**Kick-off: wooden four-wheel RC robot car**

Our teaching studio sells robot kits to schools. Teachers want a wooden radio-controlled car that pupils can drive. We expect to build 300 a year. It is a cheap product, so cost matters in every choice.

**In class, it must**
- drive at 0.5 m/s or more on a level floor, and turn round inside a 350 mm wide lane
- climb a 10-degree ramp and cross a 5 mm cable strip
- follow a dark line 20 mm wide
- sense obstacles ahead and tell left from right
- last a 60-minute lesson, and recharge overnight through USB-C without being opened
- look like a car, with light showing at the nose and in the roof

**Size and mass**
- It fits a storage bay 270 mm long, 200 mm wide and 100 mm high, and weighs no more than 750 g.

**Safety and abuse**
- One hand switch cuts all the motors.
- The car stops within a second if the remote falls silent.
- Pupils can't reach the battery without a tool.
- It survives a hand leaning on the middle of its width with 30 N, and running into a skirting board at full speed.

**Fits with**
- our 2.4 GHz joystick remote, which is a separate product
- a 7.4 V nominal battery supply, as in our other kits
- dry indoor classrooms

**Service**
- A teacher can change a motor with hand tools, without cutting a glued joint in the chassis.

**How we make things**
- We are a small laser-cutting workshop and assemble by hand. There is no money for moulds. Our laser can't make a closed hole that is narrower than 2.1 mm at its widest point.

---

**What the lesson asks of the car**

I count the mass first, because it sets every load. Gearmotors are 122 g, wheels 120 g, the battery 98 g, plywood about 200 g, and boards, wires and screws about 130 g. That makes 670 g, which the specification carries and I size for: my first estimate of 590 g would set every load 12% too low. Each tyre then carries 0.67 x 9.81 / 4 = 1.64 N.

- **Ramp:** 6.6 N x sin 10° plus about 0.2 N of rolling drag is 1.3 N, or 0.011 N m at each 66 mm wheel.
- **Turning on the spot:** the tyres scrub sideways. With 80 mm from the car's middle to each axle, 75 mm to each tyre's middle and a friction of 0.8, each tyre must push 0.8 x 1.64 x 80/109.7 = 0.96 N. That is 0.032 N m, three times the ramp's torque.
- **Leaning hand:** the worst place is beyond an axle, where the far wheels lift: (30 + 6.6)/2 = 18.3 N on a wheel.

**Turning in a 350 mm lane**

| Choice | Taken | Weighed against it | Why that loses |
|---|---|---|---|
| Steering | fixed wheels, two sides at different speeds | steered front wheels | at 30° of lock on a 160 mm wheelbase the car sweeps about 0.8 m |
| Motors | one per wheel | one per side, with belts | each would need 0.064 N m in a turn, 82% of stall |
| Motor mounting | bracket inboard of the gearbox | wall outboard of it | the screw heads would reach y = 61.8, only 0.2 mm from the turning rim |
| Chassis joints | sprung tabs, clamped by screws | glued box | a motor could not come out |
| Nose | two sensors, each turned out 12° | flat wall, both facing ahead | the beams overlap more, so left and right are harder to tell apart |

The tyres' corners are 143 mm from the middle, so the car turns in 286 mm.

**Torque at each wheel**

I buy the common yellow 48:1 gearmotor and its push-on wheel. At 6 V it stalls at 0.078 N m and runs free at 200 rpm, which is 0.69 m/s. I estimate 0.03 N m as lasting torque. The ramp is easy. Turning takes slightly more than the lasting torque, so it is for short moves. Stall torque would be 2.4 N at the tyre, which slips well before that.

The battery gives 7.4 V and the motors want 6 V, so each motor's bridge is pulsed to hold the mean to 6 V. It also limits the current to 1.2 A.

The wheel overhangs its gearbox. Under the leaning hand, the shaft bends most at the root of its flats: 18.3 N x 17.6 mm / 10 mm³ = 32 MPa, about half of acetal's yield. That leaves out the notch at their sharp root, so the hand test must include this load on a wheel.

**A chassis that pushes together and comes apart**

Floor and deck are 3 mm plywood, 26.5 mm apart, which takes the 22.5 mm gearbox. Walls, motor brackets and the two battery guards have 12.5 mm tabs in 12.4 mm slots. Two slits turn each tab's edges into springs, so a panel stays where it is pushed. Slots are 0.25 mm wider than the sheet, and must follow its measured thickness.

Four M3 x 40 screws from below clamp floor, deck and canopy together. Acrylic spacers keep floor and deck apart, and the nuts sit in T-slots in two canopy ribs. At 0.1 N m a screw pulls with about 0.1 / (0.2 x 0.003) = 167 N. The nut bears on 6.9 mm² of plywood edge, at 24 MPa. That is near the limit, so the torque has to be kept, and a trial joint must show before release that the edge neither crushes nor creeps until the screw is slack.

**A nose that sees two ways**

The front wall is one strip with a slit hinge at its middle. It bends 24° over four legs in a row, 6° for each 2.25 mm leg. Dry plywood won't spring that far, so the wall is steamed and set on a form. The hinge's closed slits swell to 2.2 mm for the laser's sake.

The front edges of floor, deck and light bar meet a flat skirting board together, before the sensors do. The outer sensor cans do stand about 2 mm ahead of the floor's cut corners, so a nose on each front motor bracket backs the sensor board, 0.2 mm behind it.

Under the nose, three reflex sensors at 14 mm pitch straddle a 20 mm line. They hang 7.9 mm above the ground, and nearly 4 mm stays free at the foot of a 10° ramp.

**A canopy over the wiring**

Four ribs set two leaning sides, a roof and a windscreen. Four tabs at unlike spacings let the canopy sit one way round only. The dash rib is the weakest where it bridges the deck's opening: 30 N x 60 mm / 4 over a section 8.7 mm deep gives 12 MPa.

A frosted bar between deck and bonnet spreads the light of three LEDs. An opal pane in the roof shows the controller's lamp.

**Pieces and how they are made**

At 300 a year, cutting from sheet needs no tooling beyond one form.

| Pieces | Material | Process | What it asks of the shape |
|---|---|---|---|
| Floor, deck, side and rear walls, brackets, battery guards, canopy panels, skylight ledge | plywood | laser-cut | flat; most have tabs or slots |
| Front wall | plywood | laser-cut, steamed, bent | slit hinge |
| Light bar, skylight, line sensor shim | acrylic | laser-cut | flat |
| Body spacers | acrylic tube | sawn | square ends |
| Controller board | FR4 | etched, reflowed | 70 x 56 mm, four layers |
| Gearmotors, wheels, sensors, switch, USB-C socket, charger, battery | – | bought | standard cut-outs and holes |

**Power and leads**

A two-cell 2200 mAh pack with its own protection is taped and tied to the floor. The rocker breaks its plus lead after a 3 A resettable fuse, and so cuts all four drives. The charger works with the rocker off.

The leads run inside, except that the line sensor's starts under the floor. They end in keyed plugs on the controller and charger, which are reached through the deck's opening. Motor leads are tied to their cans, so a pull doesn't reach the solder tags.

**Building and servicing**

1. Fit spacers, rear wall, battery, line sensor, charger and controller to the floor.
2. Push in the front wall, then its distance sensors.
3. Push in the four motors on their brackets, then the side walls and the battery guards.
4. Press on the deck, fit the lights, plug in the leads and press on the wheels.
5. Glue up the canopy separately, set it on the deck and tighten the four screws.

To change a motor, take out the screws, canopy, plugs, wheels and deck. The motor and its bracket then pull up as one and are unbolted on the bench.

**Check against the brief**

| Target | Verdict |
|---|---|
| 270 x 200 x 100 mm | met: 239 x 176 x 88 |
| 750 g | met: about 670 g by count |
| 0.5 m/s | met: about 0.69 x (1 - 0.0017/0.078) = 0.68, with the rolling drag |
| 350 mm lane | met: 286 |
| 10° ramp, 5 mm strip | met: ramp 0.011 N m of 0.03; strip 1.64 N x 17.5 mm = 0.029 N m of 0.078 for a moment, with the sensors 7.9 mm up |
| 20 mm line | to be tested: the sensors hang high to clear the strip |
| Obstacles, left from right | to be tested |
| 60 minutes | met by estimate: 2.2 Ah / 1 A when driving = 2.2 h |
| 7.4 V; overnight USB-C charge | met: 2.2 Ah / 0.5 A = 4.4 h, plus the slow finish |
| Remote; stop when it is silent | the controller's 2.4 GHz radio module isn't in the model yet; its link with our remote is to be tested; the stop is firmware, to be tested against the one second |
| One switch cuts all motors | met |
| Battery behind a tool | met: taking it out needs the four screws undone. With a rear wheel pulled off by hand, a finger could touch it through the 17.8 mm between the rear wall and the gearbox, so a plywood guard on each side closes that gap, at the cost of two small pieces to cut. The widest opening left, at the gearbox's rounded corner, passes no more than a 4 mm rod |
| Motor change | met, though most of the car comes apart |
| 30 N hand, skirting board | to be tested |
| Car shape, light at nose and roof | shape and nose met; the roof's glow, from a small lamp on the controller, to be tested |
| No moulds; 2.1 mm holes | met: one bending form, and the narrowest closed laser cut is 2.2 mm at its widest |
| Dry classrooms | met: nothing is sealed, and indoors nothing needs to be |
| Cheap | not costed: parts and labour for 300 a year must be priced before release |

Some weak spots remain. There are no encoders, so the car can't measure its distance or hold a straight course by itself. The wheels are held on by a push fit alone, which stays open: a pull test on often-removed wheels must show enough grip, or each shaft end needs a retaining screw. The same four screws that keep pupils out also slow a battery change.

design.py (build123d, millimetres) builds the pieces and their assembly, and ends with product, the parts list, where each made piece names the folder of its shop programs. Its other words: bodies: what moves as one, the first standing still; joins: how the copies of a body hold; joints: a tree, each at 0 in the pose drawn; holds_by: the pair that keeps a setting, or hand, or load; stops: copies that meet at the end of a range; rolls: how it runs on the floor; cables: drawn only; order: each copy with the way it comes from, and how far; show: about six seconds of the product at work; along: threaded on before the wire is fixed; in_place: wound, tied or threaded where it sits; yearly: how many are made in a year; spec: the ratings, loads, sizes and flows of such a product; drives: what moves each axis. Part 1 of 2:

FILE: design.py
"""Four-wheel radio-controlled robot car of laser-cut plywood: x forward, y left, z up."""

from math import cos, degrees, radians, sin, tan

from build123d import *


# ---- Plywood and its joints
PLY = 3  # set to the measured sheet: every slot follows it
CUT_PLAY = 0.25  # between two cut pieces
PLAY = 0.2  # round a bought part
LEAD_IN = 0.5
TAB = 12.5
SLIT = 0.5
TAB_SLIT_GAP = 8.5  # two slits make a spring finger of each edge of a tab
TAB_SLIT_PAST = 1.3  # beyond the shoulder
FINGER_GRIP = 0.1  # a slot squeezes the two fingers by this, with about 6 N each, so that a panel stays where it is pushed
SLOT_L, SLOT_W = TAB - FINGER_GRIP, PLY + CUT_PLAY
M3, M3_CLEAR = 3, 3.4
NUT_AF, NUT_H, LOCK_NUT_H = 5.5, 2.4, 4
TOOTHED_D, TOOTHED_T = 6.2, 0.5  # a nut's captive lock washer, drawn flat
GRIP = 0.04

# ---- Running gear
TYRE_D, TYRE_W = 66, 26
AXLE_X, AXLE_Z = 80, TYRE_D / 2
WHEEL_Y = 88  # the rim's outer face
CORNERS = {"front right": (1, -1), "rear right": (-1, -1), "front left": (1, 1), "rear left": (-1, 1)}
SPOKE_ANGLE = {"front right": 61, "rear right": 37, "front left": 4, "rear left": 14}

# ---- Chassis
FLOOR_Z, WALL_H = 18, 26.5
FLOOR_TOP = FLOOR_Z + PLY
DECK_Z = FLOOR_TOP + WALL_H
DECK_TOP = DECK_Z + PLY
NOSE_X, NOSE_Y, CHEEK_X = 121, 38, 108.5
TAIL_X = -115  # the square tail
BODY_Y, WING_Y = 58.5, 65
SIDE_X, SIDE_L, SIDE_Y = -1.5, 86, 62  # side walls: middle, length, outer face
SIDE_TAB_PITCH = 25.4
REAR_X, REAR_TAB_PITCH = -110.5, 40  # rear wall
HATCH_X0, HATCH_X1, HATCH_Y, HATCH_R = -88, 94, 30, 6  # the deck's opening for leads and plugs, which ends ahead of the tail rib
LEAD_SLOT = (5, 14)  # for the line sensor's lead
LEAD_SLOT_X = 79

# ---- Front wall: two flat halves with a slit hinge between them
APEX_X, SWEEP, HALF_FRONT = 118.5, 12, 60
HINGE_R = 24  # inside
HINGE_MID_R = HINGE_R + PLY / 2
HINGE_TANGENT = (HINGE_R + PLY) * tan(radians(SWEEP))
HINGE_ROWS, HINGE_PITCH = 5, 2
HINGE_EDGE_SLIT, HINGE_MID_SLIT = 8, 15  # where they overlap, an upper and a lower chain of four legs twist
HINGE_BELLY = 2.2  # between the chains the two closed slits swell to the laser's narrowest hole
FRONT_TABS = (21, 44.5)  # from the apex
RANGER_S, RANGER_Z = 37, 35
CAN_PLAY, CAN_STRAY = 0.3, 0.3  # the inner can's hole is longer by the stray each way, for the pitch and lean of soldered cans

# ---- Canopy
LEAN, ROOF_SLOPE, SCREEN_SLOPE = 27, 10.5, 18.5
RIDGE_X, RIDGE_Z = 23, 85.3  # where the undersides of roof and windscreen meet
SILL_Y = 59  # the sides' outer bottom edge
SILL_Z = DECK_TOP + PLY * sin(radians(LEAN))
CANOPY_FRONT_X = 108
RIDGE_Y = 43
ROOF_L, ROOF_TAIL_Y = 143, 54
SCREEN_L, SCREEN_CHEEK_L, SCREEN_CHEEK_Y, SCREEN_NOSE_Y = 98.5, 89, 57, 40
SKYLIGHT, SKYLIGHT_X = 38, -5.5
LEDGE_LAP, LEDGE_SEAT = 4, 3  # a frame under the roof seats the pane
SHORT_TAB = 6
# x, side tab's middle up the slope, side tab's width, y of the top tabs
RIBS = {"dash": (90.5, 6, SHORT_TAB, 19), "ridge": (22.5, 18.3, TAB, None), "cabin": (-30.5, 11.4, TAB, 32), "tail": (-93.5, 5, SHORT_TAB, 38)}
PEG_TABS = {"dash": 47, "cabin": 42}  # y of the tabs that set the canopy in the deck, unlike so that it fits one way round only
# Four screws from below, tightened to 0.1 N m, draw floor, walls, deck and canopy together, through spacers into nuts in T-slots of two ribs
BODY_SCREW_Y, BODY_SCREW_L, NUT_SEAT = {"ridge": 42, "tail": 28}, 40, 4
SPACER_D, SPACER_WALL = 8, 2
BODY_SCREWS = [(RIBS[name][0], side * y) for name, y in BODY_SCREW_Y.items() for side in (-1, 1)]
ARCH_Y, ARCH_H = 26, {"dash": 3, "ridge": 12, "cabin": 12}  # room for the leads under the ribs
BAR_BACK_X, BAR_Y, BAR_CORNER = 105, 54.5, 2  # light bar

# ---- TT gearmotor, x from the shaft toward the motor and z toward the wheel: a size 130 motor drives a crown wheel and three spur stages, 48:1
BOX_NOSE, BOX_END, BOX_H, BOX_W, BOX_R = -11.2, 25.8, 22.5, 18.8, 5
BOX_Y = 47  # its middle plane in the car
SLEEVE_END, SLEEVE_W = 37, 17.2
BOLT_X, BOLT_GAP, BOLT_HOLE = 20.6, 17.5, 3.1
PEG_X, PEG_D, PEG_H = 11, 4, 2
HOOK_X, HOOK_L, HOOK_W = 32, 3, 4
SHAFT_D, SHAFT_FLATS, SHAFT_L, SHAFT_FLAT_L = 5.4, 3.6, 36.8, 8  # the TT standard's shaft with two flats
COLLAR_D, COLLAR_L = 7, 15
MOTOR_D, MOTOR_W, CAN_END, CAP_END, MOTOR_BOSS_D = 20.2, 15.2, 46.5, 51, 10
TAG_X, TAG_Y, TAG = 48.5, 6, (2, 4, 0.6)
STRAP_W, STRAP_T = 7.6, 0.6
TIE_X, TIE_W, TIE_T, TIE_HEAD = 44.5, 2.5, 1, (4.5, 4.5, 3.8)  # a cable tie takes the leads' pull off the tags
TIED_Y, TIED_END_X = 4.5, 38.8  # the leads run beside the strap, then turn into the car
BRACKET_X0, BRACKET_X1, BRACKET_TABS = -10, 29, (-1, BOLT_X)
BRACKET_Y = BOX_Y - BOX_W / 2 - PLY / 2
BRACKET_STOP_H = 7  # a nose on the bracket stands behind the ranger and takes a bump off its glue
GUARD_X, GUARD_Y = -101.5, 52  # battery guards: their tabs' middle, behind the tail rib, and their middle plane, outside the gearbox's lug
GUARD_X0, GUARD_X1 = REAR_X + PLY / 2 + CUT_PLAY, BOX_NOSE - AXLE_X - PLAY  # from the rear wall to the gearbox

# ---- TT wheel; z outward from the rim's outer face
RIM_R, LIP_R, LIP_W, SEAT_R, WELL_R, WELL_Z, RIM_WALL = 26, 24.2, 1.5, 24.6, 22.8, 7, 1.3
SPOKES, SPOKE_TIP_W, SPOKE_ROOT_W, SPOKE_FACE, SPOKE_T, CROTCH_R, SPOKE_EDGE_R = 5, 5.6, 14.2, 2.6, 4.4, 3.8, 0.6
DISH_R, DISH_Z, CAP_R, CAP_Z = 9, 8, 5.2, 4
HUB_D, HUB_L, HUB_BORE = 11.25, 30, 5.3  # a push fit on the TT shaft
TREADS, TREAD_DEPTH, CROWN_W, SHOULDER_R, SHOULDER_NOTCH, TYRE_WALL = 22, 1, 13.2, 31.8, 1.3, 2.2
# each row of blocks: from and to across the tread, how far it leads at either edge, and a block's length
TREAD_ROWS = [(-13, -7.2, -1, 0, 6.6), (-6, -0.5, -2.2, 2.2, 7.6), (0.5, 6, 4.4, 0, 7.6), (7.2, 13, 2.2, 1.2, 6.6)]

# ---- Controls in the right wall
PANEL_Z = 34
SWITCH_X, SWITCH_BEZEL, SWITCH_BODY, SWITCH_DEPTH = -15.5, (21, 15), (19, 12.7), 11  # KCD1 rocker
SWITCH_CUT = (19.8, 13)  # the KCD1's cut-out for panels of 2 to 3 mm
BEZEL_T, BARB = 2, 0.5
ROCKER_R, ROCKER_W, ROCKER_PIVOT, ROCKER_TILT = 8, 10.2, -1, 15
BLADES, BLADE, BLADE_L, RECEPTACLE_L = (0, 7), (0.8, 4.8), 6, 13
USB_X, USB_BEZEL, USB_CUT, USB_DEPTH = 15.5, (15, 9), (13, 7), 14
USB_MOUTH, USB_SHELL, USB_SHELL_L = (8.4, 2.6), (9, 3.2), 7.5  # USB Type-C receptacle

# ---- Sensors and light
PCB = 1.6
RANGER_BOARD, CAN_D, CAN_BORE, CAN_H, CAN_GAP, CRYSTAL_H = (45, 20), 16, 12.6, 12, 26, 3.7  # HC-SR04
CRYSTAL_Y, RANGER_SOCKET_Y = 7, -7.5  # the version with a keyed socket on its back in place of the angled pin header
LINE_X0, LINE_X1, LINE_W = 90, 120, 43
SHIM_T, SHIM_X1 = 1.5, 118
SHIM_WINDOWS = [(LINE_X0, 114, 30), (99, 107, 35)]  # from x, to x and width: room for the board's solder tips
LINE_Z = FLOOR_Z - SHIM_T - PCB
LINE_HOLES = [(95, -18.5), (95, 18.5)]
EYE_X, EYE_PITCH, TRIMMER_X, LINE_SOCKET_Y = 101.5, 14, 112.5, -9
LED_STRIP, LED_T, LED_PITCH, LED_COUNT, LED_LEAD_Y = (8, 46), 0.4, 16, 3, 18
LED_X = BAR_BACK_X - LED_STRIP[0] / 2 - PLAY

# ---- Supply and controller
PACK_L, PACK_W, PACK_H = 69, 37, 19  # two 18650 cells and their protection board in one sleeve; it is charged in the car, and its ties are cut to change it
PACK_X = REAR_X + PLY / 2 + PLAY + PACK_L / 2
PACK_TIE_W, PACK_TIE_T, PACK_TIE_HEAD, PACK_TIE_SLOT = 3.6, 1.2, (6.5, 6, 4.5), (5, 3)
PACK_TIES = [PACK_X - 20, PACK_X + 20]
PILLAR_H, PILLAR_AF, PILLAR_TAP, STUD_L = 6, 5.5, 4, 8
PCB_Z = FLOOR_TOP + PILLAR_H
PCB_TOP = PCB_Z + PCB
PCB_HOLE = 3.2
CHARGER_X, CHARGER, CHARGER_HOLES = -17, (20, 50), [(0, -21.5), (0, 21.5)]
CHARGER_SOCKET, CHARGER_OUTLET = (4, -14.5), (4, -3)
BOARD_X, BOARD, BOARD_R = 31, (70, 56), 3
BOARD_HOLES = [(x, y) for x in (-31, 31) for y in (-24, 24)]
PILLARS = [(BOARD_X + x, y) for x, y in BOARD_HOLES] + [(CHARGER_X + x, y) for x, y in CHARGER_HOLES]
# JST top-entry series: pitch, pin, hole, depth behind and before the pins, socket's height, mated height
SERIES = {"PH": (2, 0.5, 0.75, 1.7, 2.8, 6, 8), "VH": (3.96, 1.1, 1.7, 3.7, 4.8, 9.4, 16)}
SOCKET_END, SOCKET_WALL, SOCKET_FLOOR = 1.95, 0.5, 1.5
# The controller's sockets: series, ways, x, y, turn
SOCKETS = {
    "front right": ("PH", 2, -0.5, -22, 0),
    "rear right": ("PH", 2, -20, -22, 180),
    "front left": ("PH", 2, -0.5, 22, 180),
    "rear left": ("PH", 2, -20, 22, 0),
    "right ranger": ("PH", 4, 23, -17, 90),
    "left ranger": ("PH", 4, 23, 17, 90),
    "line": ("PH", 5, 14, -18, 90),
    "light": ("PH", 3, 14, LED_LEAD_Y, 90),
    "battery": ("VH", 2, -29.5, 8, 90),
    "switch": ("VH", 2, -29.5, -8, 90),
}

LOW = (Align.CENTER, Align.CENTER, Align.MIN)
HIGH = (Align.CENTER, Align.CENTER, Align.MAX)


def mirrored(half):
    """A closed outline from its half on the +y side."""
    return half + [(x, -y) for x, y in reversed(half) if y]


def row(count, pitch):
    return [(k - (count - 1) / 2) * pitch for k in range(count)]


# ---- Where things lie in the car
def front_plane(side, s=0):
    """The outer face of one half of the front wall, s from the apex: x runs outward along it, z forward."""
    along = Vector(-sin(radians(SWEEP)), side * cos(radians(SWEEP)), 0)
    out = Vector(cos(radians(SWEEP)), side * sin(radians(SWEEP)), 0)
    return Plane(Vector(APEX_X, 0, RANGER_Z) + along * s, x_dir=along, z_dir=out)


def canopy_z(x):
    """Underside of roof or windscreen."""
    return RIDGE_Z - abs(x - RIDGE_X) * tan(radians(SCREEN_SLOPE if x > RIDGE_X else ROOF_SLOPE))


def up_the_side(z):
    return (z - SILL_Z) / cos(radians(LEAN))


def inner_y(z):
    """Inner face of a canopy side."""
    return SILL_Y - PLY * cos(radians(LEAN)) - (z - DECK_TOP) * tan(radians(LEAN))


def along_slope(x, slope):
    """How far x lies from the ridge in the middle plane of a sloping panel."""
    return abs(x - RIDGE_X) / cos(radians(slope)) - PLY / 2 * tan(radians(slope))


def sloping_slot(slope):
    """Width of a slot that takes an upright rib."""
    return round(PLY / cos(radians(slope)) + PLY * tan(radians(slope)) + CUT_PLAY, 1)


# ---- Sketches that the panels share; a tab points to -y from its shoulder
def tab(width=TAB):
    with BuildSketch() as outline:
        Rectangle(width, PLY, align=(Align.CENTER, Align.MAX))
        chamfer(outline.vertices().group_by(Axis.Y)[0], LEAD_IN)
    return outline.sketch


def tab_slits():
    with BuildSketch() as slits:
        with Locations(*[(x, TAB_SLIT_PAST) for x in row(2, TAB_SLIT_GAP)]):
            Rectangle(SLIT, PLY + TAB_SLIT_PAST, align=(Align.CENTER, Align.MAX))
    return slits.sketch


def wall_outline(x0, x1, below, above=()):
    """A wall that stands on y = 0, with tabs for floor and deck."""
    with BuildSketch() as outline:
        with Locations((x0, 0)):
            Rectangle(x1 - x0, WALL_H, align=Align.MIN)
        with Locations(*[Pos(x, 0) for x in below], *[Pos(x, WALL_H) * Rot(Z=180) for x in above]):
            add(tab())
            add(tab_slits(), mode=Mode.SUBTRACT)
    return outline.sketch


def side_wall_outline():
    tabs = row(3, SIDE_TAB_PITCH)
    return wall_outline(-SIDE_L / 2, SIDE_L / 2, tabs, tabs)


def chassis_outline():
    """Floor and deck: a wing between the wheels on each side, slots for walls, brackets and guards, and holes for the body screws."""
    wing0, wing1, step = SIDE_X - SIDE_L / 2, SIDE_X + SIDE_L / 2, WING_Y - BODY_Y
    half = [(NOSE_X, NOSE_Y), (CHEEK_X, BODY_Y), (wing1 + step, BODY_Y), (wing1, WING_Y), (wing0, WING_Y), (wing0 - step, BODY_Y), (TAIL_X, BODY_Y)]
    with BuildSketch() as outline:
        Polygon(*mirrored(half), align=None)
        with Locations((SIDE_X, 0)), GridLocations(SIDE_TAB_PITCH, 2 * SIDE_Y - PLY, 3, 2):
            Rectangle(SLOT_L, SLOT_W, mode=Mode.SUBTRACT)
        with Locations((REAR_X, 0)), GridLocations(0, REAR_TAB_PITCH, 1, 3):
            Rectangle(SLOT_W, SLOT_L, mode=Mode.SUBTRACT)
        with Locations((GUARD_X, 0)), GridLocations(0, 2 * GUARD_Y, 1, 2):
            Rectangle(SLOT_L, SLOT_W, mode=Mode.SUBTRACT)
        with Locations(*[(end * (AXLE_X - x), side * BRACKET_Y) for end, side in CORNERS.values() for x in BRACKET_TABS]):
            Rectangle(SLOT_L, SLOT_W, mode=Mode.SUBTRACT)
        with Locations(*BODY_SCREWS):
            Circle(M3_CLEAR / 2, mode=Mode.SUBTRACT)
    return outline.sketch


def front_half_outline():
    """One flat half of the front wall; x runs from the apex."""
    with BuildSketch() as outline:
        add(wall_outline(HINGE_TANGENT, HALF_FRONT, FRONT_TABS))
        hole, height = CAN_D + CAN_PLAY, RANGER_Z - FLOOR_TOP
        with Locations((RANGER_S + CAN_GAP / 2, height)):
            Circle(hole / 2, mode=Mode.SUBTRACT)
        with Locations((RANGER_S - CAN_GAP / 2, height)):
            SlotOverall(hole + 2 * CAN_STRAY, hole, mode=Mode.SUBTRACT)
    return outline.sketch


def hinge_slit(closed):
    """One row of the hinge on x = 0: a closed slit in the middle, or one from each edge."""
    between_chains = WALL_H / 2 - HINGE_EDGE_SLIT
    with BuildSketch() as slit:
        with Locations((0, WALL_H / 2)):
            if closed:
                Rectangle(SLIT, HINGE_MID_SLIT)
            else:
                with GridLocations(0, WALL_H - HINGE_EDGE_SLIT, 1, 2):
                    Rectangle(SLIT, HINGE_EDGE_SLIT)
        if closed:
            with BuildLine(Pos(0, WALL_H / 2)):
                for side in (-1, 1):
                    ThreePointArc((side * SLIT / 2, -between_chains), (side * HINGE_BELLY / 2, 0), (side * SLIT / 2, between_chains))
                    Line((-SLIT / 2, side * between_chains), (SLIT / 2, side * between_chains))
            make_face()
    return slit.sketch


def hinge_rows():
    """Place across the hinge and outline of each row: open and closed rows take turns."""
    return [(s, hinge_slit(closed=k % 2)) for k, s in enumerate(row(HINGE_ROWS, HINGE_PITCH))]


def t_slot():
    """A way for a body screw up from y = 0, and across it a pocket that keeps its nut from turning."""
    tip = FLOOR_Z + BODY_SCREW_L - DECK_TOP
    with BuildSketch() as slot:
        Rectangle(M3 + PLAY, tip + 1, align=(Align.CENTER, Align.MIN))
        with Locations((0, NUT_SEAT)):
            Rectangle(NUT_AF + PLAY, NUT_H + PLAY, align=(Align.CENTER, Align.MIN))
    return slot.sketch


def rib_outline(name):
    """A canopy rib that stands on y = 0: its leaning edges set the sides, its top the roof or windscreen."""
    x, tab_at, tab_width, top_tab_y = RIBS[name]
    top = min(canopy_z(x - PLY / 2), canopy_z(x + PLY / 2))
    height = top - DECK_TOP
    with BuildSketch() as outline:
        Polygon((0, 0), (inner_y(DECK_TOP), 0), (inner_y(top), height), (0, height), align=None)
        with Locations(Pos(inner_y(DECK_TOP), 0) * Rot(Z=90 + LEAN) * Pos(tab_at, 0)):
            add(tab(tab_width))
            if tab_width == TAB:
                add(tab_slits(), mode=Mode.SUBTRACT)
        if top_tab_y:
            with Locations(Pos(top_tab_y, height) * Rot(Z=180)):
                add(tab())
                add(tab_slits(), mode=Mode.SUBTRACT)
        if name in PEG_TABS:
            with Locations((PEG_TABS[name], 0)):
                add(tab())
                add(tab_slits(), mode=Mode.SUBTRACT)
        if name in BODY_SCREW_Y:
            with Locations((BODY_SCREW_Y[name], 0)):
                add(t_slot(), mode=Mode.SUBTRACT)
        mirror(about=Plane.YZ)
        if name in ARCH_H:
            RectangleRounded(2 * ARCH_Y, 2 * ARCH_H[name], ARCH_H[name] / 2, mode=Mode.SUBTRACT)
    return outline.sketch


# ---- Chassis panels, each flat about its middle plane except the bent front wall
def make_floor():
    with BuildPart() as floor:
        with BuildSketch():
            add(chassis_outline())
            front_tabs = [(side, front_plane(side, s).offset(-PLY / 2).origin) for side in (-1, 1) for s in FRONT_TABS]
            with Locations(*[Pos(at.X, at.Y) * Rot(Z=side * SWEEP) for side, at in front_tabs]):
                Rectangle(SLOT_W, SLOT_L, mode=Mode.SUBTRACT)
            with Locations(*PILLARS, *LINE_HOLES):
                Circle(M3_CLEAR / 2, mode=Mode.SUBTRACT)
            with Locations(*[(x, 0) for x in PACK_TIES]), GridLocations(0, PACK_W + PACK_TIE_SLOT[1], 1, 2):
                Rectangle(*PACK_TIE_SLOT, mode=Mode.SUBTRACT)
            with Locations((LEAD_SLOT_X, LINE_SOCKET_Y)):
                RectangleRounded(*LEAD_SLOT, 1, mode=Mode.SUBTRACT)
        extrude(amount=PLY / 2, both=True)
    return floor.part


def make_deck():
    with BuildPart() as deck:
        with BuildSketch():
            add(chassis_outline())
            with Locations(((HATCH_X0 + HATCH_X1) / 2, 0)):
                RectangleRounded(HATCH_X1 - HATCH_X0, 2 * HATCH_Y, HATCH_R, mode=Mode.SUBTRACT)
            with Locations(*[(RIBS[name][0], side * y) for name, y in PEG_TABS.items() for side in (-1, 1)]):
                Rectangle(SLOT_W, SLOT_L, mode=Mode.SUBTRACT)
        extrude(amount=PLY / 2, both=True)
    return deck.part


def make_left_wall():
    with BuildPart() as wall:
        extrude(side_wall_outline(), amount=PLY / 2, both=True)
    return wall.part


def make_right_wall():
    with BuildPart() as wall:
        with BuildSketch():
            add(side_wall_outline())
            with Locations((SWITCH_X - SIDE_X, PANEL_Z - FLOOR_TOP)):
                Rectangle(*SWITCH_CUT, mode=Mode.SUBTRACT)
            with Locations((USB_X - SIDE_X, PANEL_Z - FLOOR_TOP)):
                SlotOverall(*USB_CUT, mode=Mode.SUBTRACT)
        extrude(amount=PLY / 2, both=True)
    return wall.part


def make_rear_wall():
    tabs = row(3, REAR_TAB_PITCH)
    with BuildPart() as wall:
        extrude(wall_outline(-BODY_Y, BODY_Y, tabs, tabs), amount=PLY / 2, both=True)
    return wall.part


def make_front_wall():
    """Steamed and set on a form to the bend in which it stands in the floor; the origin is the hinge's centre of curvature, at the shoulder."""
    flat = Plane.YZ.offset(HINGE_R).shift_origin((HINGE_R, -HINGE_TANGENT, 0))
    with BuildPart() as wall:
        with BuildSketch(Plane(Rot(Z=SWEEP) * flat.location)):
            add(front_half_outline())
        extrude(amount=PLY)
        with BuildSketch(Plane.XZ):
            with Locations((HINGE_R, 0)):
                Rectangle(PLY, WALL_H, align=Align.MIN)
        revolve(axis=Axis.Z, revolution_arc=SWEEP)
        mirror(about=Plane.XZ)
        for s, slit in hinge_rows():
            with BuildSketch(Plane(Rot(Z=degrees(s / HINGE_MID_R)) * Plane.YZ.offset(HINGE_MID_R).location)):
                add(slit)
            extrude(amount=PLY, both=True, mode=Mode.SUBTRACT)
    return wall.part


def make_motor_bracket():
    """The gearbox's peg and two bolts locate it; the inner shaft end runs free."""
    ranger_back = APEX_X - (PLY + CRYSTAL_H + PCB) / cos(radians(SWEEP)) - (BRACKET_Y + PLY / 2) * tan(radians(SWEEP))
    nose = round(ranger_back - AXLE_X - PLAY, 1)
    with BuildPart() as bracket:
        with BuildSketch() as outline:
            add(wall_outline(BRACKET_X0, BRACKET_X1, BRACKET_TABS, BRACKET_TABS))
            with Locations((BRACKET_X0, WALL_H)):
                Rectangle(nose + BRACKET_X0, BRACKET_STOP_H, align=Align.MAX)
            chamfer(outline.vertices().group_by(Axis.X)[0].sort_by(Axis.Y)[0], 2 * LEAD_IN)
            axle = AXLE_Z - FLOOR_TOP
            with Locations((0, axle)):
                Circle(SHAFT_D / 2 + 1.3, mode=Mode.SUBTRACT)
            with Locations((PEG_X, axle)):
                Circle((PEG_D + PLAY) / 2, mode=Mode.SUBTRACT)
            with Locations((BOLT_X, axle)), GridLocations(0, BOLT_GAP, 1, 2):
                Circle(M3_CLEAR / 2, mode=Mode.SUBTRACT)
        extrude(amount=PLY / 2, both=True)
    return bracket.part


def make_battery_guard():
    """Keeps fingers off the battery when a rear wheel is pulled off."""
    with BuildPart() as guard:
        extrude(wall_outline(GUARD_X0 - GUARD_X, GUARD_X1 - GUARD_X, (0,), (0,)), amount=PLY / 2, both=True)
    return guard.part


def make_light_bar():
    cheek_x = NOSE_X - (BAR_Y - NOSE_Y) * (NOSE_X - CHEEK_X) / (BODY_Y - NOSE_Y)
    with BuildPart() as bar:
        with BuildSketch() as outline:
            Polygon(*mirrored([(NOSE_X, NOSE_Y), (cheek_x, BAR_Y), (BAR_BACK_X, BAR_Y)]), align=None)
            chamfer(outline.vertices().group_by(Axis.X)[1], BAR_CORNER)
        extrude(amount=PLY / 2, both=True)
    return bar.part


def make_body_spacer():
    """Props floor and deck apart round a body screw."""
    with BuildPart() as spacer:
        Cylinder(SPACER_D / 2, WALL_H, align=LOW)
        Hole(SPACER_D / 2 - SPACER_WALL)
    return spacer.part


def make_line_shim():
    """Lies between floor and line sensor."""
    with BuildPart() as shim:
        with BuildSketch():
            with Locations((LINE_X0, 0)):
                Rectangle(SHIM_X1 - LINE_X0, LINE_W, align=(Align.MIN, Align.CENTER))
            for x0, x1, width in SHIM_WINDOWS:
                with Locations((x0, 0)):
                    Rectangle(x1 - x0, width, align=(Align.MIN, Align.CENTER), mode=Mode.SUBTRACT)
            with Locations(*LINE_HOLES):
                Circle(PCB_HOLE / 2, mode=Mode.SUBTRACT)
        extrude(amount=SHIM_T / 2, both=True)
    return shim.part


# ---- Canopy panels
def make_dash_rib():
    with BuildPart() as rib:
        extrude(rib_outline("dash"), amount=PLY / 2, both=True)
    return rib.part


def make_ridge_rib():
    with BuildPart() as rib:
        extrude(rib_outline("ridge"), amount=PLY / 2, both=True)
    return rib.part


def make_cabin_rib():
    with BuildPart() as rib:
        extrude(rib_outline("cabin"), amount=PLY / 2, both=True)
    return rib.part


def make_tail_rib():
    with BuildPart() as rib:
        extrude(rib_outline("tail"), amount=PLY / 2, both=True)
    return rib.part


def make_canopy_side():
    """The same panel serves left and right; y runs up the slope from the sill."""
    top = [(x, up_the_side(canopy_z(x))) for x in (CANOPY_FRONT_X, RIDGE_X, TAIL_X)]
    with BuildPart() as side:
        with BuildSketch():
            Polygon((TAIL_X, 0), (CANOPY_FRONT_X, 0), *top, align=None)
            for x, tab_at, tab_width, _ in RIBS.values():
                with Locations((x, tab_at)):
                    Rectangle(SLOT_W, SLOT_L if tab_width == TAB else tab_width + CUT_PLAY, mode=Mode.SUBTRACT)
        extrude(amount=PLY / 2, both=True)
    return side.part


def make_windscreen():
    """Windscreen and bonnet in one; x runs down from the ridge."""
    x, _, _, tab_y = RIBS["dash"]
    with BuildPart() as screen:
        with BuildSketch():
            Polygon(*mirrored([(SCREEN_L, SCREEN_NOSE_Y), (SCREEN_CHEEK_L, SCREEN_CHEEK_Y), (0, RIDGE_Y)]), align=None)
            with Locations((along_slope(x, SCREEN_SLOPE), 0)), GridLocations(0, 2 * tab_y, 1, 2):
                Rectangle(sloping_slot(SCREEN_SLOPE), SLOT_L, mode=Mode.SUBTRACT)
        extrude(amount=PLY / 2, both=True)
    return screen.part


def make_roof():
    """x runs back from the ridge."""
    with BuildPart() as roof:
        with BuildSketch():
            Polygon(*mirrored([(ROOF_L, ROOF_TAIL_Y), (0, RIDGE_Y)]), align=None)
            for x, _, _, tab_y in (RIBS["cabin"], RIBS["tail"]):
                with Locations((along_slope(x, ROOF_SLOPE), 0)), GridLocations(0, 2 * tab_y, 1, 2):
                    Rectangle(sloping_slot(ROOF_SLOPE), SLOT_L, mode=Mode.SUBTRACT)
            with Locations((along_slope(SKYLIGHT_X, ROOF_SLOPE), 0)):
                Rectangle(SKYLIGHT + CUT_PLAY, SKYLIGHT + CUT_PLAY, mode=Mode.SUBTRACT)
        extrude(amount=PLY / 2, both=True)
    return roof.part


def make_skylight():
    """An opal pane in the roof."""
    with BuildPart() as pane:  # the controller's lamp lights it from below
        Box(SKYLIGHT, SKYLIGHT, PLY)
    return pane.part


def make_skylight_ledge():
    outside, opening = SKYLIGHT + 2 * LEDGE_LAP, SKYLIGHT - 2 * LEDGE_SEAT
    with BuildPart() as ledge:
        with BuildSketch():
            Rectangle(outside, outside)
            RectangleRounded(opening, opening, LEDGE_SEAT, mode=Mode.SUBTRACT)
        extrude(amount=PLY / 2, both=True)
    return ledge.part


# ---- Controller
def socket_place(name):
    _, _, x, y, turn = SOCKETS[name]
    return Pos(x, y) * Rot(Z=turn)


def socket_pins(name):
    """Pin 1 first, in the board's coordinates."""
    series, ways = SOCKETS[name][:2]
    return [(socket_place(name) * Pos(x, 0)).position for x in row(ways, SERIES[series][0])]


def make_controller_board():
    with BuildPart() as board:
        with BuildSketch():
            RectangleRounded(*BOARD, BOARD_R)
            with Locations(*BOARD_HOLES):
                Circle(PCB_HOLE / 2, mode=Mode.SUBTRACT)
            for name, (series, *_) in SOCKETS.items():
                with Locations(*socket_pins(name)):
                    Circle(SERIES[series][2] / 2, mode=Mode.SUBTRACT)
        extrude(amount=PCB)
    return board.part


def socket_outline(series, ways, inset=0):
    """Off-centre to its pins, so that a plug goes in one way only."""
    pitch, _, _, behind, before, _, _ = SERIES[series]
    with BuildSketch() as outline:
        with Locations((0, (behind - before) / 2)):
            Rectangle((ways - 1) * pitch + 2 * (SOCKET_END - inset), behind + before - 2 * inset)
    return outline.sketch


def make_socket(series, ways, tails=True):
    pitch, pin, _, _, before, height, _ = SERIES[series]
    with BuildPart() as socket:
        extrude(socket_outline(series, ways), amount=height)
        extrude(Pos(Z=SOCKET_FLOOR) * socket_outline(series, ways, SOCKET_WALL), amount=height, mode=Mode.SUBTRACT)
        with Locations((0, -before, SOCKET_FLOOR)):  # keyway
            Box(pitch, 2 * SOCKET_WALL, height, align=LOW, mode=Mode.SUBTRACT)
        if tails:
            with GridLocations(pitch, 0, ways, 1):
                Box(pin, pin, 2 * PCB, align=HIGH)
    return socket.part


def make_plug(series, ways):
    pitch, _, _, _, before, height, mated = SERIES[series]
    with BuildPart() as plug:
        extrude(Pos(Z=SOCKET_FLOOR) * socket_outline(series, ways, SOCKET_WALL - GRIP / 2), amount=mated - SOCKET_FLOOR)
        extrude(Pos(Z=height + PLAY) * socket_outline(series, ways), amount=mated - height - PLAY)
        with Locations((0, SOCKET_WALL - before, SOCKET_FLOOR)):  # key
            Box(pitch - PLAY, 2 * SOCKET_WALL, mated - SOCKET_FLOOR, align=LOW)
    return plug.part


# ---- Gearmotor
def flatted(d, across):
    """A circle with two flats square to y."""
    with BuildSketch() as section:
        Circle(d / 2)
        Rectangle(d, across, mode=Mode.INTERSECT)
    return section.sketch


def make_gearbox():
    lug, seam = 5, 0.2
    with BuildPart() as box:
        with BuildSketch() as plan:
            with Locations((BOX_NOSE, 0)):
                Rectangle(BOX_END - BOX_NOSE, BOX_H, align=(Align.MIN, Align.CENTER))
            fillet(plan.vertices().group_by(Axis.X)[0], BOX_R)
        extrude(amount=BOX_W / 2, both=True)
        extrude(Plane.YZ.offset(BOX_END) * flatted(BOX_H - seam, SLEEVE_W), amount=SLEEVE_END - BOX_END)
        extrude(Plane.YZ.offset(BOX_END) * flatted(MOTOR_D, MOTOR_W), amount=SLEEVE_END - BOX_END, mode=Mode.SUBTRACT)
        with BuildSketch():  # seam between the housing's halves
            add(plan.sketch)
            with Locations((BOX_NOSE + seam, 0)):
                RectangleRounded(2 * BOX_END - BOX_NOSE, BOX_H - 2 * seam, BOX_R - seam, align=(Align.MIN, Align.CENTER), mode=Mode.SUBTRACT)
        extrude(amount=seam / 2, both=True, mode=Mode.SUBTRACT)
        with Locations((BOX_NOSE - lug / 2 + seam, 0)):
            Box(lug, lug, lug / 2)
            Cylinder(1.4, lug, mode=Mode.SUBTRACT)
        with Locations((HOOK_X, 0)):
            Box(HOOK_L, HOOK_W, BOX_W + 2 * STRAP_T)
            Box(HOOK_L, HOOK_W, MOTOR_W, mode=Mode.SUBTRACT)
        with Locations((PEG_X, 0, -BOX_W / 2)):
            Cylinder(PEG_D / 2, PEG_H, align=HIGH)
        with Locations((BOLT_X, 0)), GridLocations(0, BOLT_GAP, 1, 2):
            Cylinder(BOLT_HOLE / 2, BOX_W, mode=Mode.SUBTRACT)
        with Locations((BOX_END - 2.5, 0, -BOX_W / 2)), GridLocations(0, 11, 1, 2):  # sunk heads of the housing's screws
            Cylinder(1.7, 1, align=LOW, mode=Mode.SUBTRACT)
        Cylinder((SHAFT_D + 0.1) / 2, BOX_W, mode=Mode.SUBTRACT)  # plain bearings
        Cylinder((COLLAR_D + PLAY) / 2, COLLAR_L + PLAY, mode=Mode.SUBTRACT)
    return box.part


def make_output_shaft():
    with BuildPart() as shaft:
        Cylinder(SHAFT_D / 2, SHAFT_L)
        chamfer(shaft.edges().filter_by(GeomType.CIRCLE), 0.3)
        Cylinder(COLLAR_D / 2, COLLAR_L)
        ends = [(0, y, z) for y in row(2, SHAFT_FLATS + SHAFT_D) for z in row(2, SHAFT_L - SHAFT_FLAT_L)]
        with Locations(*ends):
            Box(SHAFT_D, SHAFT_D, SHAFT_FLAT_L, mode=Mode.SUBTRACT)
    return shaft.part


def make_motor_can():
    with BuildPart() as can:
        extrude(Plane.YZ.offset(BOX_END) * flatted(MOTOR_D, MOTOR_W), amount=CAN_END - BOX_END)
    return can.part


def make_motor_cap():
    """The brush holder, with its bearing boss and two solder tags."""
    with BuildPart() as cap:
        extrude(Plane.YZ.offset(CAN_END) * flatted(MOTOR_D, MOTOR_W), amount=CAP_END - CAN_END)
        with BuildSketch(Plane.YZ.offset(CAP_END)):
            Circle(MOTOR_BOSS_D / 2)
        extrude(amount=2)
        with Locations((TAG_X, 0, -MOTOR_W / 2)), GridLocations(0, 2 * TAG_Y, 1, 2):
            Box(*TAG, align=HIGH)
    return cap.part


def make_motor_strap():
    """Hooks on both halves of the housing and holds the motor in."""
    start, inner = HOOK_X - HOOK_L, SLEEVE_W / 2
    with BuildPart() as strap:
        with BuildSketch(Plane.XZ) as loop:
            with Locations((start, 0)):
                Rectangle(CAP_END + STRAP_T - start, 2 * (inner + STRAP_T), align=(Align.MIN, Align.CENTER))
                fillet(loop.vertices().group_by(Axis.X)[-1], 2 * STRAP_T)
                Rectangle(CAP_END - start, 2 * inner, align=(Align.MIN, Align.CENTER), mode=Mode.SUBTRACT)
        extrude(amount=STRAP_W / 2, both=True)
        with BuildSketch(Plane.YZ.offset(CAP_END)):
            Circle(MOTOR_BOSS_D / 2 + 2)
        extrude(amount=STRAP_T)
        with BuildSketch(Plane.YZ.offset(CAP_END)):
            Circle(MOTOR_BOSS_D / 2)
        extrude(amount=STRAP_T, mode=Mode.SUBTRACT)
        with Locations((HOOK_X, 0)):
            Box(HOOK_L, HOOK_W, BOX_H, mode=Mode.SUBTRACT)
    return strap.part


def make_cable_tie():
    """Drawn tight round can, strap and leads, its tail cut off."""
    across = SLEEVE_W + 2 * STRAP_T
    with BuildPart() as tie:
        extrude(Plane.YZ * flatted(MOTOR_D + 2 * TIE_T, across + 2 * TIE_T), amount=TIE_W / 2, both=True)
        extrude(Plane.YZ * flatted(MOTOR_D, across), amount=TIE_W / 2, both=True, mode=Mode.SUBTRACT)
        with Locations(Rot(X=45) * Pos(Z=-MOTOR_D / 2)):  # the head, set aslant so that the motor passes between bracket and wall
            Box(*TIE_HEAD, align=HIGH)
    return tie.part


# ---- Wheel
def make_rim():
    bore, well = SEAT_R - RIM_WALL, WELL_R - RIM_WALL
    outer = [(RIM_R, 0), (RIM_R, -LIP_W), (SEAT_R, -LIP_W), (SEAT_R, -WELL_Z - RIM_WALL), (WELL_R, -WELL_Z - RIM_WALL)]
    inner = [(well, -WELL_Z), (bore, -WELL_Z), (bore, -LIP_W), (LIP_R, -LIP_W + LEAD_IN), (LIP_R, 0)]
    back = lambda points: [(r, -TYRE_W - z) for r, z in reversed(points)]
    with BuildPart() as rim:
        with BuildSketch(Plane.XY.offset(-SPOKE_FACE)) as star:
            with PolarLocations(0, SPOKES):
                Polygon(*mirrored([(SEAT_R, SPOKE_TIP_W / 2), (0, SPOKE_ROOT_W / 2)]), align=None)
            fillet(star.vertices().sort_by_distance((0, 0, 0))[:SPOKES], CROTCH_R)
            Circle(bore + LEAD_IN, mode=Mode.INTERSECT)
        extrude(amount=-SPOKE_T)
        fillet([edge for edge in rim.edges().group_by(Axis.Z)[-1] if (edge @ 0.5).length < bore], SPOKE_EDGE_R)
        with BuildSketch(Plane.XZ) as barrel:
            Polygon(*reversed(outer + back(outer) + back(inner) + inner), align=None)
            fillet(barrel.vertices().group_by(Axis.Y)[-1], LEAD_IN)
        revolve(axis=Axis.Z)
        with Locations((0, 0, -SPOKE_FACE)):
            Cylinder(DISH_R + RIM_WALL, DISH_Z + RIM_WALL - SPOKE_FACE, align=HIGH)
            Cone(DISH_R - 1, DISH_R, DISH_Z - SPOKE_FACE, align=HIGH, mode=Mode.SUBTRACT)
        with BuildSketch(Plane.XZ) as hub:
            Polygon((0, -HUB_L), (HUB_D / 2, -HUB_L), (HUB_D / 2, -DISH_Z), (CAP_R, -CAP_Z), (0, -CAP_Z), align=None)
            fillet(hub.vertices().group_by(Axis.Y)[-1].sort_by(Axis.X)[-1], 1)
        revolve(axis=Axis.Z)
        with Locations((0, 0, -DISH_Z)), PolarLocations(HUB_D / 2, SPOKES):  # ribs round the hub
            Box(2, 0.8, 3, align=LOW)
        with Locations((0, 0, -CAP_Z)):
            Cylinder(1, 5, align=HIGH, mode=Mode.SUBTRACT)
        shaft_end = BOX_Y + SHAFT_L / 2 - WHEEL_Y
        extrude(Plane.XY.offset(shaft_end) * flatted(HUB_BORE, SHAFT_FLATS), amount=-SHAFT_FLAT_L, mode=Mode.SUBTRACT)
    return rim.part


def tyre_section(crown, shoulder, edge):
    with BuildSketch(Plane.XZ) as section:
        Polygon(*mirrored([(crown, CROWN_W / 2), (shoulder + 0.8, edge - 1.4), (shoulder - 0.4, edge), (RIM_R, edge)]), align=None)
    return section.sketch


def make_tyre():
    """Hollow, with two staggered rows of slanting blocks between two rows of shoulder blocks."""
    crown, edge = TYRE_D / 2, TYRE_W / 2 - LEAD_IN
    with BuildPart() as blocks:
        with BuildSketch(Plane.YZ.offset(crown)):
            for z0, z1, lead0, lead1, length in TREAD_ROWS:
                Polygon((lead0 - length / 2, z0), (lead0 + length / 2, z0), (lead1 + length / 2, z1), (lead1 - length / 2, z1), align=None)
        extrude(amount=-5 * TREAD_DEPTH)
        revolve(tyre_section(crown, SHOULDER_R, edge), axis=Axis.Z, mode=Mode.INTERSECT)
    with BuildPart() as tyre:
        revolve(tyre_section(crown - TREAD_DEPTH, SHOULDER_R - SHOULDER_NOTCH, edge), axis=Axis.Z)
        with PolarLocations(0, TREADS):
            add(blocks.part)
        Cylinder(RIM_R + 1, TYRE_W - 2 * LIP_W)  # beads, seated behind the rim's lips
        Cylinder(SEAT_R, TYRE_W, mode=Mode.SUBTRACT)
        Cylinder(SHOULDER_R - TYRE_WALL, TYRE_W - 2 * (LIP_W + TYRE_WALL), mode=Mode.SUBTRACT)
    return tyre.part


# ---- Switch and socket; the panel's face is z = 0
def panel_barbs(body, cut):
    """Clips on a body of that length: they bear in the ends of the cut-out, and spring out behind the wall."""
    root, flank = body / 2 - LEAD_IN, (cut - PLAY) / 2
    with BuildSketch(Plane.XZ) as barbs:
        Polygon((root, -1), (root, -3 * PLY), (cut / 2 + BARB, -PLY), (flank, -PLY), (flank, -1), align=None)
        mirror(about=Plane.YZ)
    return barbs.sketch


def make_switch_body():
    pocket_floor = ROCKER_PIVOT - ROCKER_R * sin(radians(ROCKER_TILT))
    with BuildPart() as body:
        Box(*SWITCH_BEZEL, BEZEL_T, align=LOW)
        chamfer(body.edges().group_by(Axis.Z)[-1], 0.6)
        Box(*SWITCH_BODY, SWITCH_DEPTH, align=HIGH)
        extrude(panel_barbs(SWITCH_BODY[0], SWITCH_CUT[0]), amount=3, both=True)
        with Locations(*[(x, 0, -SWITCH_DEPTH) for x in BLADES]):
            Box(*BLADE, BLADE_L, align=HIGH)
        with Locations((0, 0, pocket_floor)):
            Box(2 * ROCKER_R + PLAY, ROCKER_W + PLAY, SWITCH_DEPTH, align=LOW, mode=Mode.SUBTRACT)
        with Locations((0, 0, ROCKER_PIVOT)):
            Cylinder(1.05, ROCKER_W + 2, rotation=(90, 0, 0), mode=Mode.SUBTRACT)
    return body.part


def make_rocker():
    """About its pivot."""
    with BuildPart() as rocker:
        with BuildSketch(Plane.XZ):
            Circle(ROCKER_R)
            Rectangle(2 * ROCKER_R, 5.3, align=(Align.CENTER, Align.MIN), mode=Mode.INTERSECT)
            with Locations((0, 30)):  # the dished face
                Circle(25.5, mode=Mode.SUBTRACT)
        extrude(amount=ROCKER_W / 2, both=True)
        Cylinder(1, ROCKER_W + 1.8, rotation=(90, 0, 0))
    return rocker.part


def make_receptacle():
    """Insulated push-on terminal for a 4.8 x 0.8 blade, whose root is z = 0."""
    with BuildPart() as sleeve:
        Box(BLADE[0] + 2.4, BLADE[1] + 2.4, RECEPTACLE_L, align=HIGH)
        fillet(sleeve.edges().filter_by(Axis.Z), 1)
        Box(BLADE[0] - GRIP, BLADE[1], BLADE_L + LEAD_IN, align=HIGH, mode=Mode.SUBTRACT)
    return sleeve.part


def make_usb_bezel():
    with BuildPart() as bezel:
        with BuildSketch():
            SlotOverall(*USB_BEZEL)
        extrude(amount=BEZEL_T)
        fillet(bezel.edges().group_by(Axis.Z)[-1], 0.8)
        with BuildSketch():
            SlotOverall(USB_CUT[0] - PLAY, USB_CUT[1] - PLAY)
        extrude(amount=-USB_DEPTH)
        extrude(panel_barbs(USB_CUT[0] - PLAY, USB_CUT[0]), amount=1, both=True)
        with BuildSketch(Plane.XY.offset(BEZEL_T)):
            SlotOverall(USB_SHELL[0] - GRIP, USB_SHELL[1] - GRIP)
        extrude(amount=-USB_SHELL_L, mode=Mode.SUBTRACT)
    return bezel.part


def make_usb_shell():
    with BuildPart() as shell:
        with BuildSketch(Plane.XY.offset(BEZEL_T)):
            SlotOverall(*USB_SHELL)
        extrude(amount=-USB_SHELL_L)
        with BuildSketch(Plane.XY.offset(BEZEL_T)):
            SlotOverall(*USB_MOUTH)
        extrude(amount=1 - USB_SHELL_L, mode=Mode.SUBTRACT)
        with Locations((0, 0, BEZEL_T - USB_SHELL_L)):  # tongue
            Box(6.7, 0.7, USB_SHELL_L - 1.5, align=LOW)
    return shell.part


# ---- Sensors and light
def make_ranger_board():
    """Its front face is z = 0; the crystal stops against the wall, with the motor bracket's nose behind it."""
    with BuildPart() as board:
        Box(*RANGER_BOARD, PCB, align=HIGH)
        with GridLocations(RANGER_BOARD[0] - 3.5, RANGER_BOARD[1] - 3.5, 2, 2):
            Cylinder(0.9, PCB, align=HIGH, mode=Mode.SUBTRACT)
        with BuildSketch():
            with Locations((0, CRYSTAL_Y)):
                SlotOverall(10, 4)
        extrude(amount=CRYSTAL_H)
        with Locations((0, 0, -PCB)), GridLocations(CAN_GAP / 2, 0, 3, 1):  # chips
            Box(4, 9, 1.5, align=HIGH)
    return board.part


def make_ranger_can():
    with BuildPart() as can:
        Cylinder(CAN_D / 2, CAN_H, align=LOW)
        fillet(can.edges().sort_by(Axis.Z)[-1], LEAD_IN)
        with Locations((0, 0, CAN_H)):
            Cylinder(CAN_BORE / 2, CAN_H / 2, align=HIGH, mode=Mode.SUBTRACT)
        with Locations((0, 0, CAN_H / 2)):  # the radiating cone
            Cone(1, 3.4, 4.4, align=LOW)
    return can.part


def make_ranger_mesh():
    """Black gauze on a cup that lines the can."""
    gauze, height = 0.2, CAN_H / 2 - LEAD_IN
    with BuildPart() as mesh:
        with BuildSketch(Plane.XY.offset(CAN_H / 2 + height)):
            Circle(CAN_BORE / 2)
            with GridLocations(1.3, 1.3, 10, 10):
                Rectangle(1, 1, mode=Mode.SUBTRACT)
            Circle(CAN_BORE / 2 - gauze, mode=Mode.INTERSECT)
        extrude(amount=-gauze)
        with BuildSketch(Plane.XY.offset(CAN_H / 2)):
            Circle(CAN_BORE / 2)
            Circle(CAN_BORE / 2 - 2 * gauze, mode=Mode.SUBTRACT)
        extrude(amount=height)
        with BuildSketch(Plane.XY.offset(CAN_H / 2)):
            Circle(CAN_BORE / 2)
            Circle(2, mode=Mode.SUBTRACT)
        extrude(amount=gauze)
    return mesh.part


def make_line_board():
    """Its underside, which carries the parts, is z = 0."""
    with BuildPart() as board:
        with BuildSketch():
            with Locations((LINE_X0, 0)):
                Rectangle(LINE_X1 - LINE_X0, LINE_W, align=(Align.MIN, Align.CENTER))
            with Locations(*LINE_HOLES):
                Circle(PCB_HOLE / 2, mode=Mode.SUBTRACT)
        extrude(amount=PCB)
        with Locations((TRIMMER_X + 3.6, 0)), GridLocations(0, 3.4, 1, 2):  # the trimmer's legs
            Box(0.8, 1.4, 4.6, align=HIGH)
    return board.part


def make_line_eye():
    """TCRT5000 reflex sensor: lamp and phototransistor side by side."""
    with BuildPart() as eye:
        Box(5.8, 10.2, 4.6, align=HIGH)
        chamfer(eye.edges().group_by(Axis.Z)[0].filter_by(Axis.X), 1.5)
        with GridLocations(0, 3.6, 1, 2):
            Cylinder(1.5, 7, align=HIGH)
        fillet(eye.edges().group_by(Axis.Z)[0], 1.2)
    return eye.part


def make_line_trimmer():
    with BuildPart() as trimmer:
        Cylinder(2, 2.4, align=HIGH)
        with Locations((0, 0, -2.4)):
            Box(6.4, 6.4, 2.8, align=HIGH)
        with Locations((0, 0, -5.2)):
            Box(3, 0.7, 0.8, align=LOW, mode=Mode.SUBTRACT)
    return trimmer.part


def make_led_strip():
    """Side-emitting LEDs that shine into the light bar's back edge."""
    with BuildPart() as strip:
        Box(*LED_STRIP, LED_T, align=LOW)
        with Locations((LED_STRIP[0] / 2 - 1, 0, LED_T)), GridLocations(0, LED_PITCH, 1, LED_COUNT):
            Box(2, 4, 2, align=LOW)
    return strip.part


# ---- Supply
def make_battery_pack():
    """Lies on z = 0; both its leads leave the sleeve at the front end."""
    with BuildPart() as pack:
        with BuildSketch(Plane.YZ):
            with Locations((0, PACK_H / 2)):
                SlotOverall(PACK_W, PACK_H)
        extrude(amount=PACK_L / 2, both=True)
        fillet(pack.faces().filter_by(Axis.X).edges(), 1)
    return pack.part


def make_pack_tie():
    """Drawn tight round pack and floor, its tail cut off; the floor's top is z = 0."""
    with BuildPart() as tie:
        for grow, mode in ((PACK_TIE_T, Mode.ADD), (0, Mode.SUBTRACT)):
            with BuildSketch(Plane.YZ) as loop:
                with Locations((0, (PACK_H - PLY) / 2)):
                    Rectangle(PACK_W + 2 * grow, PACK_H + PLY + 2 * grow)
                fillet(loop.vertices().group_by(Axis.Y)[-1], PACK_H / 2 + grow)
                if grow:
                    fillet(loop.vertices().group_by(Axis.Y)[0], grow)
            extrude(amount=PACK_TIE_W / 2, both=True, mode=mode)
        with Locations((0, 0, PACK_H)):
            Box(*PACK_TIE_HEAD, align=LOW)
    return tie.part


def make_charger():
    with BuildPart() as charger:
        with BuildSketch():
            RectangleRounded(*CHARGER, 1.5)
            with Locations(*CHARGER_HOLES):
                Circle(PCB_HOLE / 2, mode=Mode.SUBTRACT)
        extrude(amount=PCB)
        with Locations((-5, 4, PCB)):  # boost coil
            Box(7, 7, 4, align=LOW)
        with Locations((-5, -4, PCB), (-5, -12, PCB), (-5, 13, PCB)):  # charger chip, diode and switch
            Box(5, 4, 1.2, align=LOW)
    return charger.part


# ---- Fasteners
def make_pan_screw(length):
    with BuildPart() as screw:
        Cylinder(2.8, 2.4, align=LOW)
        fillet(screw.edges().sort_by(Axis.Z)[-1], 1.2)
        Cylinder(M3 / 2, length, align=HIGH)
        chamfer(screw.edges().sort_by(Axis.Z)[0], 0.35)
        with Locations((0, 0, 2.4)), PolarLocations(0, 2, angular_range=180):
            Box(3, 0.7, 1.4, align=HIGH, mode=Mode.SUBTRACT)
    return screw.part


def make_cap_screw(length):
    with BuildPart() as screw:
        Cylinder(2.75, M3, align=LOW)
        chamfer(screw.edges().sort_by(Axis.Z)[-1], 0.3)
        Cylinder(M3 / 2, length, align=HIGH)
        chamfer(screw.edges().sort_by(Axis.Z)[0], 0.35)
        with BuildSketch(Plane.XY.offset(M3)):
            RegularPolygon(1.25, 6, major_radius=False)
        extrude(amount=-1.6, mode=Mode.SUBTRACT)
    return screw.part


def make_nut():
    with BuildPart() as nut:
        with BuildSketch():
            RegularPolygon(NUT_AF / 2, 6, major_radius=False)
        extrude(amount=NUT_H)
        Hole(M3 / 2)
    return nut.part


def make_lock_nut():
    """With a nylon insert."""
    with BuildPart() as nut:
        with BuildSketch():
            RegularPolygon(NUT_AF / 2, 6, major_radius=False)
        extrude(amount=NUT_H)
        Cylinder(2.6, LOCK_NUT_H, align=LOW)
        fillet(nut.edges().sort_by(Axis.Z)[-1], 0.6)
        Hole(M3 / 2)
    return nut.part


def make_toothed_nut():
    """The teeth of its captive washer bite into the plywood."""
    with BuildPart() as nut:
        with BuildSketch():
            Circle(TOOTHED_D / 2)
            with PolarLocations(TOOTHED_D / 2, 12):
                Rectangle(1.4, 0.5, mode=Mode.SUBTRACT)
        extrude(amount=TOOTHED_T)
        with BuildSketch(Plane.XY.offset(TOOTHED_T)):
            RegularPolygon(NUT_AF / 2, 6, major_radius=False)
        extrude(amount=NUT_H)
        Hole(M3 / 2)
    return nut.part


def make_pillar():
    with BuildPart() as pillar:
        with BuildSketch():
            RegularPolygon(PILLAR_AF / 2, 6, major_radius=False)
        extrude(amount=PILLAR_H)
        Cylinder(M3 / 2, STUD_L, align=HIGH)
        with Locations((0, 0, PILLAR_H)):
            Cylinder(M3 / 2, PILLAR_TAP, align=HIGH, mode=Mode.SUBTRACT)
    return pillar.part


# ---- Places
def upright(x, y, z, along):
    """A panel that stands on its edge, its own x along the given way."""
    return Plane((x, y, z), x_dir=along, z_dir=Vector(along).cross(Vector(0, 0, 1))).location


def gearmotor_place(corner):
    end, side = CORNERS[corner]
    return Plane((end * AXLE_X, side * BOX_Y, AXLE_Z), x_dir=(-end, 0, 0), z_dir=(0, side, 0)).location


def wheel_place(corner, y):
    end, side = CORNERS[corner]
    spoke = radians(SPOKE_ANGLE[corner])
    return Plane((end * AXLE_X, side * y, AXLE_Z), x_dir=(cos(spoke), 0, sin(spoke)), z_dir=(0, side, 0)).location

def canopy_side_place(side):
    sill = Pos(0, side * SILL_Y, SILL_Z) * Rot(X=90 + side * LEAN)
    return sill * Pos(Z=side * PLY / 2)


FLIP = Rot(X=180)
RIDGE = Pos(RIDGE_X, 0, RIDGE_Z)
SCREEN_PLACE = RIDGE * Rot(Y=SCREEN_SLOPE) * Pos(Z=PLY / 2)
ROOF_PLACE = RIDGE * Rot(Z=180) * Rot(Y=ROOF_SLOPE) * Pos(Z=PLY / 2)
FRONT_WALL_PLACE = Pos(APEX_X - (HINGE_R + PLY) / cos(radians(SWEEP)), 0, FLOOR_TOP)
SWITCH_PLACE = upright(SWITCH_X, -SIDE_Y, PANEL_Z, (1, 0, 0))
USB_PLACE = upright(USB_X, -SIDE_Y, PANEL_Z, (1, 0, 0))
SKYLIGHT_PLACE = ROOF_PLACE * Pos(along_slope(SKYLIGHT_X, ROOF_SLOPE), 0)
RANGER_PLACES = [front_plane(side, RANGER_S).offset(-PLY - CRYSTAL_H).location * Rot(Z=turn) for side, turn in ((-1, 180), (1, 0))]
CAN_PLACES = [place * Pos(x, 0) for place in RANGER_PLACES for x in row(2, CAN_GAP)]
BOLT_PLACES = [gearmotor_place(corner) * Pos(BOLT_X, y, BOX_W / 2) for corner in CORNERS for y in row(2, BOLT_GAP)]
# Every socket in the car: series, ways, place
CONNECTORS = {name: (series, ways, Pos(BOARD_X, 0, PCB_TOP) * socket_place(name)) for name, (series, ways, *_) in SOCKETS.items()}
CONNECTORS["charger"] = ("PH", 2, Pos(CHARGER_X, 0, PCB_TOP) * Pos(*CHARGER_SOCKET))
CONNECTORS["charge"] = ("PH", 3, Pos(CHARGER_X, 0, PCB_TOP) * Pos(*CHARGER_OUTLET) * Rot(Z=90))
CONNECTORS["right cans"], CONNECTORS["left cans"] = [("PH", 4, place * Pos(0, RANGER_SOCKET_Y, -PCB) * FLIP) for place in RANGER_PLACES]
CONNECTORS["eyes"] = ("PH", 5, Plane((LINE_X0 + 6, LINE_SOCKET_Y, LINE_Z - SERIES["PH"][4]), x_dir=(0, 1, 0), z_dir=(-1, 0, 0)).location)


def connectors(series, ways, on_controller=None):
    return [place for name, (s, w, place) in CONNECTORS.items() if (s, w) == (series, ways) and on_controller in (None, name in SOCKETS)]


# ---- Leads
THIN, MOTOR_WIRE, POWER_WIRE = 1, 1.3, 1.8  # 28, 24 and 20 AWG
BEND = 3.3  # radius in diameters
LOW_ARCH, HIGH_ARCH, POWER_ARCH = 42, 45, 53


def wire(d, colour, *corners):
    """A wire along straight runs, with a bend at each corner."""
    points = [Vector(corner) for corner in corners]
    ways = [(b - a).normalized() for a, b in zip(points, points[1:])]
    through = [(points[0], ways[0])]
    for corner, before, after in zip(points[1:], ways, ways[1:]):
        tangent = BEND * d * tan(radians(before.get_angle(after) / 2))
        through += [(corner - before * tangent, before), (corner + after * tangent, after)]
    through.append((points[-1], ways[-1]))
    return {"d": d, "finish": f"{colour} plastic", "through": [["frame", list(at), list(way)] for at, way in through]}


def plug_ends(name, key):
    """Where the wires leave a plug, sorted along x or y."""
    series, ways, place = CONNECTORS[name]
    return sorted(((place * Pos(x, 0, SERIES[series][6])).position for x in row(ways, SERIES[series][0])), key=lambda at: getattr(at, key))


def drop(pin, z):
    """The last two corners of a wire that comes down into a plug."""
    return (pin.X, pin.Y, z), pin


def motor_leads(corner):
    """All four motors have red on the same tag and on pin 1, so any of them fits any corner."""
    end, side = CORNERS[corner]
    tag_x, x = end * (AXLE_X - TAG_X + TAG[0] / 2), end * (AXLE_X - TIED_END_X)
    y, lane = side * (BOX_Y - (MOTOR_W + MOTOR_WIRE) / 2), side * HATCH_Y
    back, fore = plug_ends(corner, "X")
    high, low = HIGH_ARCH + 1.2, HIGH_ARCH - 0.5
    if end > 0:
        upper = [(x, lane, high), *drop(fore, high)]
        lower = [(x - 9, lane, high), *drop(back, high)]
    else:
        upper = [(x + 15, lane, high), (fore.X - 4, lane, high), *drop(fore, high)]
        lower = [(x + 19, lane, low), (back.X - 5, lane, low), *drop(back, low)]
    ends = zip(("red", "black")[::end * side], (AXLE_Z + TIED_Y, AXLE_Z - TIED_Y), (upper, lower))
    return [wire(MOTOR_WIRE, colour, (tag_x, y, z), (x, y, z), (x, lane, z), *rest) for colour, z, rest in ends]


def ranger_leads(hand, side):
    """5 V, trigger, echo and ground, the HC-SR04's order from pin 1, which lies to the car's right at both ends."""
    out = front_plane(side).z_dir
    colours = ("red", "orange", "yellow", "black")
    ends = zip(colours, plug_ends(f"{hand} cans", "Y"), plug_ends(f"{hand} ranger", "Y"))
    straight = 3.5  # then inward and up, ahead of the bracket
    return [wire(THIN, colour, a, a - out * straight, (a.X - straight, b.Y, LOW_ARCH), *drop(b, LOW_ARCH)) for colour, a, b in ends]


def line_leads():
    ends = zip(("red", "green", "blue", "purple", "black"), plug_ends("eyes", "Y"), plug_ends("line", "Y"))
    return [wire(THIN, colour, a, (LEAD_SLOT_X, a.Y, a.Z), (LEAD_SLOT_X, a.Y, HIGH_ARCH), (LEAD_SLOT_X - 8, a.Y, HIGH_ARCH), (b.X + 8, b.Y, HIGH_ARCH), *drop(b, HIGH_ARCH)) for colour, a, b in ends]


def light_leads():
    z = DECK_TOP + LED_T + THIN / 2
    ends = zip(("red", "green", "black"), plug_ends("light", "Y"))
    return [wire(THIN, colour, (LED_X - 2, b.Y, z), (AXLE_X, b.Y, z), (AXLE_X - 14, b.Y, HIGH_ARCH), *drop(b, HIGH_ARCH)) for colour, b in ends]


def supply_leads():
    x, z, rise = PACK_X + PACK_L / 2, FLOOR_TOP + PACK_H / 2, 7
    leads = [
        wire(d, colour, (x, b.Y, z), (x + rise, b.Y, z), (x + rise, b.Y, arch), *drop(b, arch))
        for name, d, colours, arch in (("battery", POWER_WIRE, ("red", "black"), POWER_ARCH), ("charge", MOTOR_WIRE, ("red", "white", "black"), HIGH_ARCH))
        for colour, b in zip(colours, plug_ends(name, "Y"))]
    for x, b in zip(BLADES, plug_ends("switch", "Y")[::-1]):
        a = (SWITCH_PLACE * Pos(x, 0, -SWITCH_DEPTH - RECEPTACLE_L)).position
        leads.append(wire(POWER_WIRE, "red", a, (a.X, 3 - HATCH_Y, a.Z), (a.X, 3 - HATCH_Y, POWER_ARCH), *drop(b, POWER_ARCH)))
    for colour, x, b in zip(("red", "black"), row(2, 2), plug_ends("charger", "X")):
        a = (USB_PLACE * Pos(x, 0, -USB_DEPTH)).position
        leads.append(wire(MOTOR_WIRE, colour, a, a + (0, 7, 0), *drop(b, LOW_ARCH)))
    return leads


# ---- Bought units and steps of assembly
def copies(piece, *numbers):
    return [f"{piece}-{n}" for n in numbers]


def put(names, way=None, travel=40):
    return {"put": names, "from": list(way), "travel": travel} if way is not None else {"put": names}


def plywood(folder):
    return {"folder": folder, "material": "plywood", "finish": "plywood"}


def bought(name, finish, material, grams, **more):
    return {"bought": name, "finish": finish, "material": material, "grams": grams, **more}


def drive_unit(n, side):
    """A gearmotor bolted to its bracket. With the body screws out and the deck off, the unit pulls up out of the floor, and is unbolted on the bench."""
    pair = (2 * n - 1, 2 * n)
    return {"group": f"drive {n}", "steps": [
        put([f"{piece}-{n}" for piece in ("Gearbox", "Motor can", "Motor cap", "Motor strap", "Output shaft")]),
        {"put": [f"Cable tie-{n}"], "in_place": "tied"},
        put([f"Motor bracket-{n}"], (0, -side, 0), 15),
        put(copies("Motor bolt", *pair), (0, side, 0)),
        put(copies("Motor nut", *pair), (0, -side, 0), 15),
    ]}
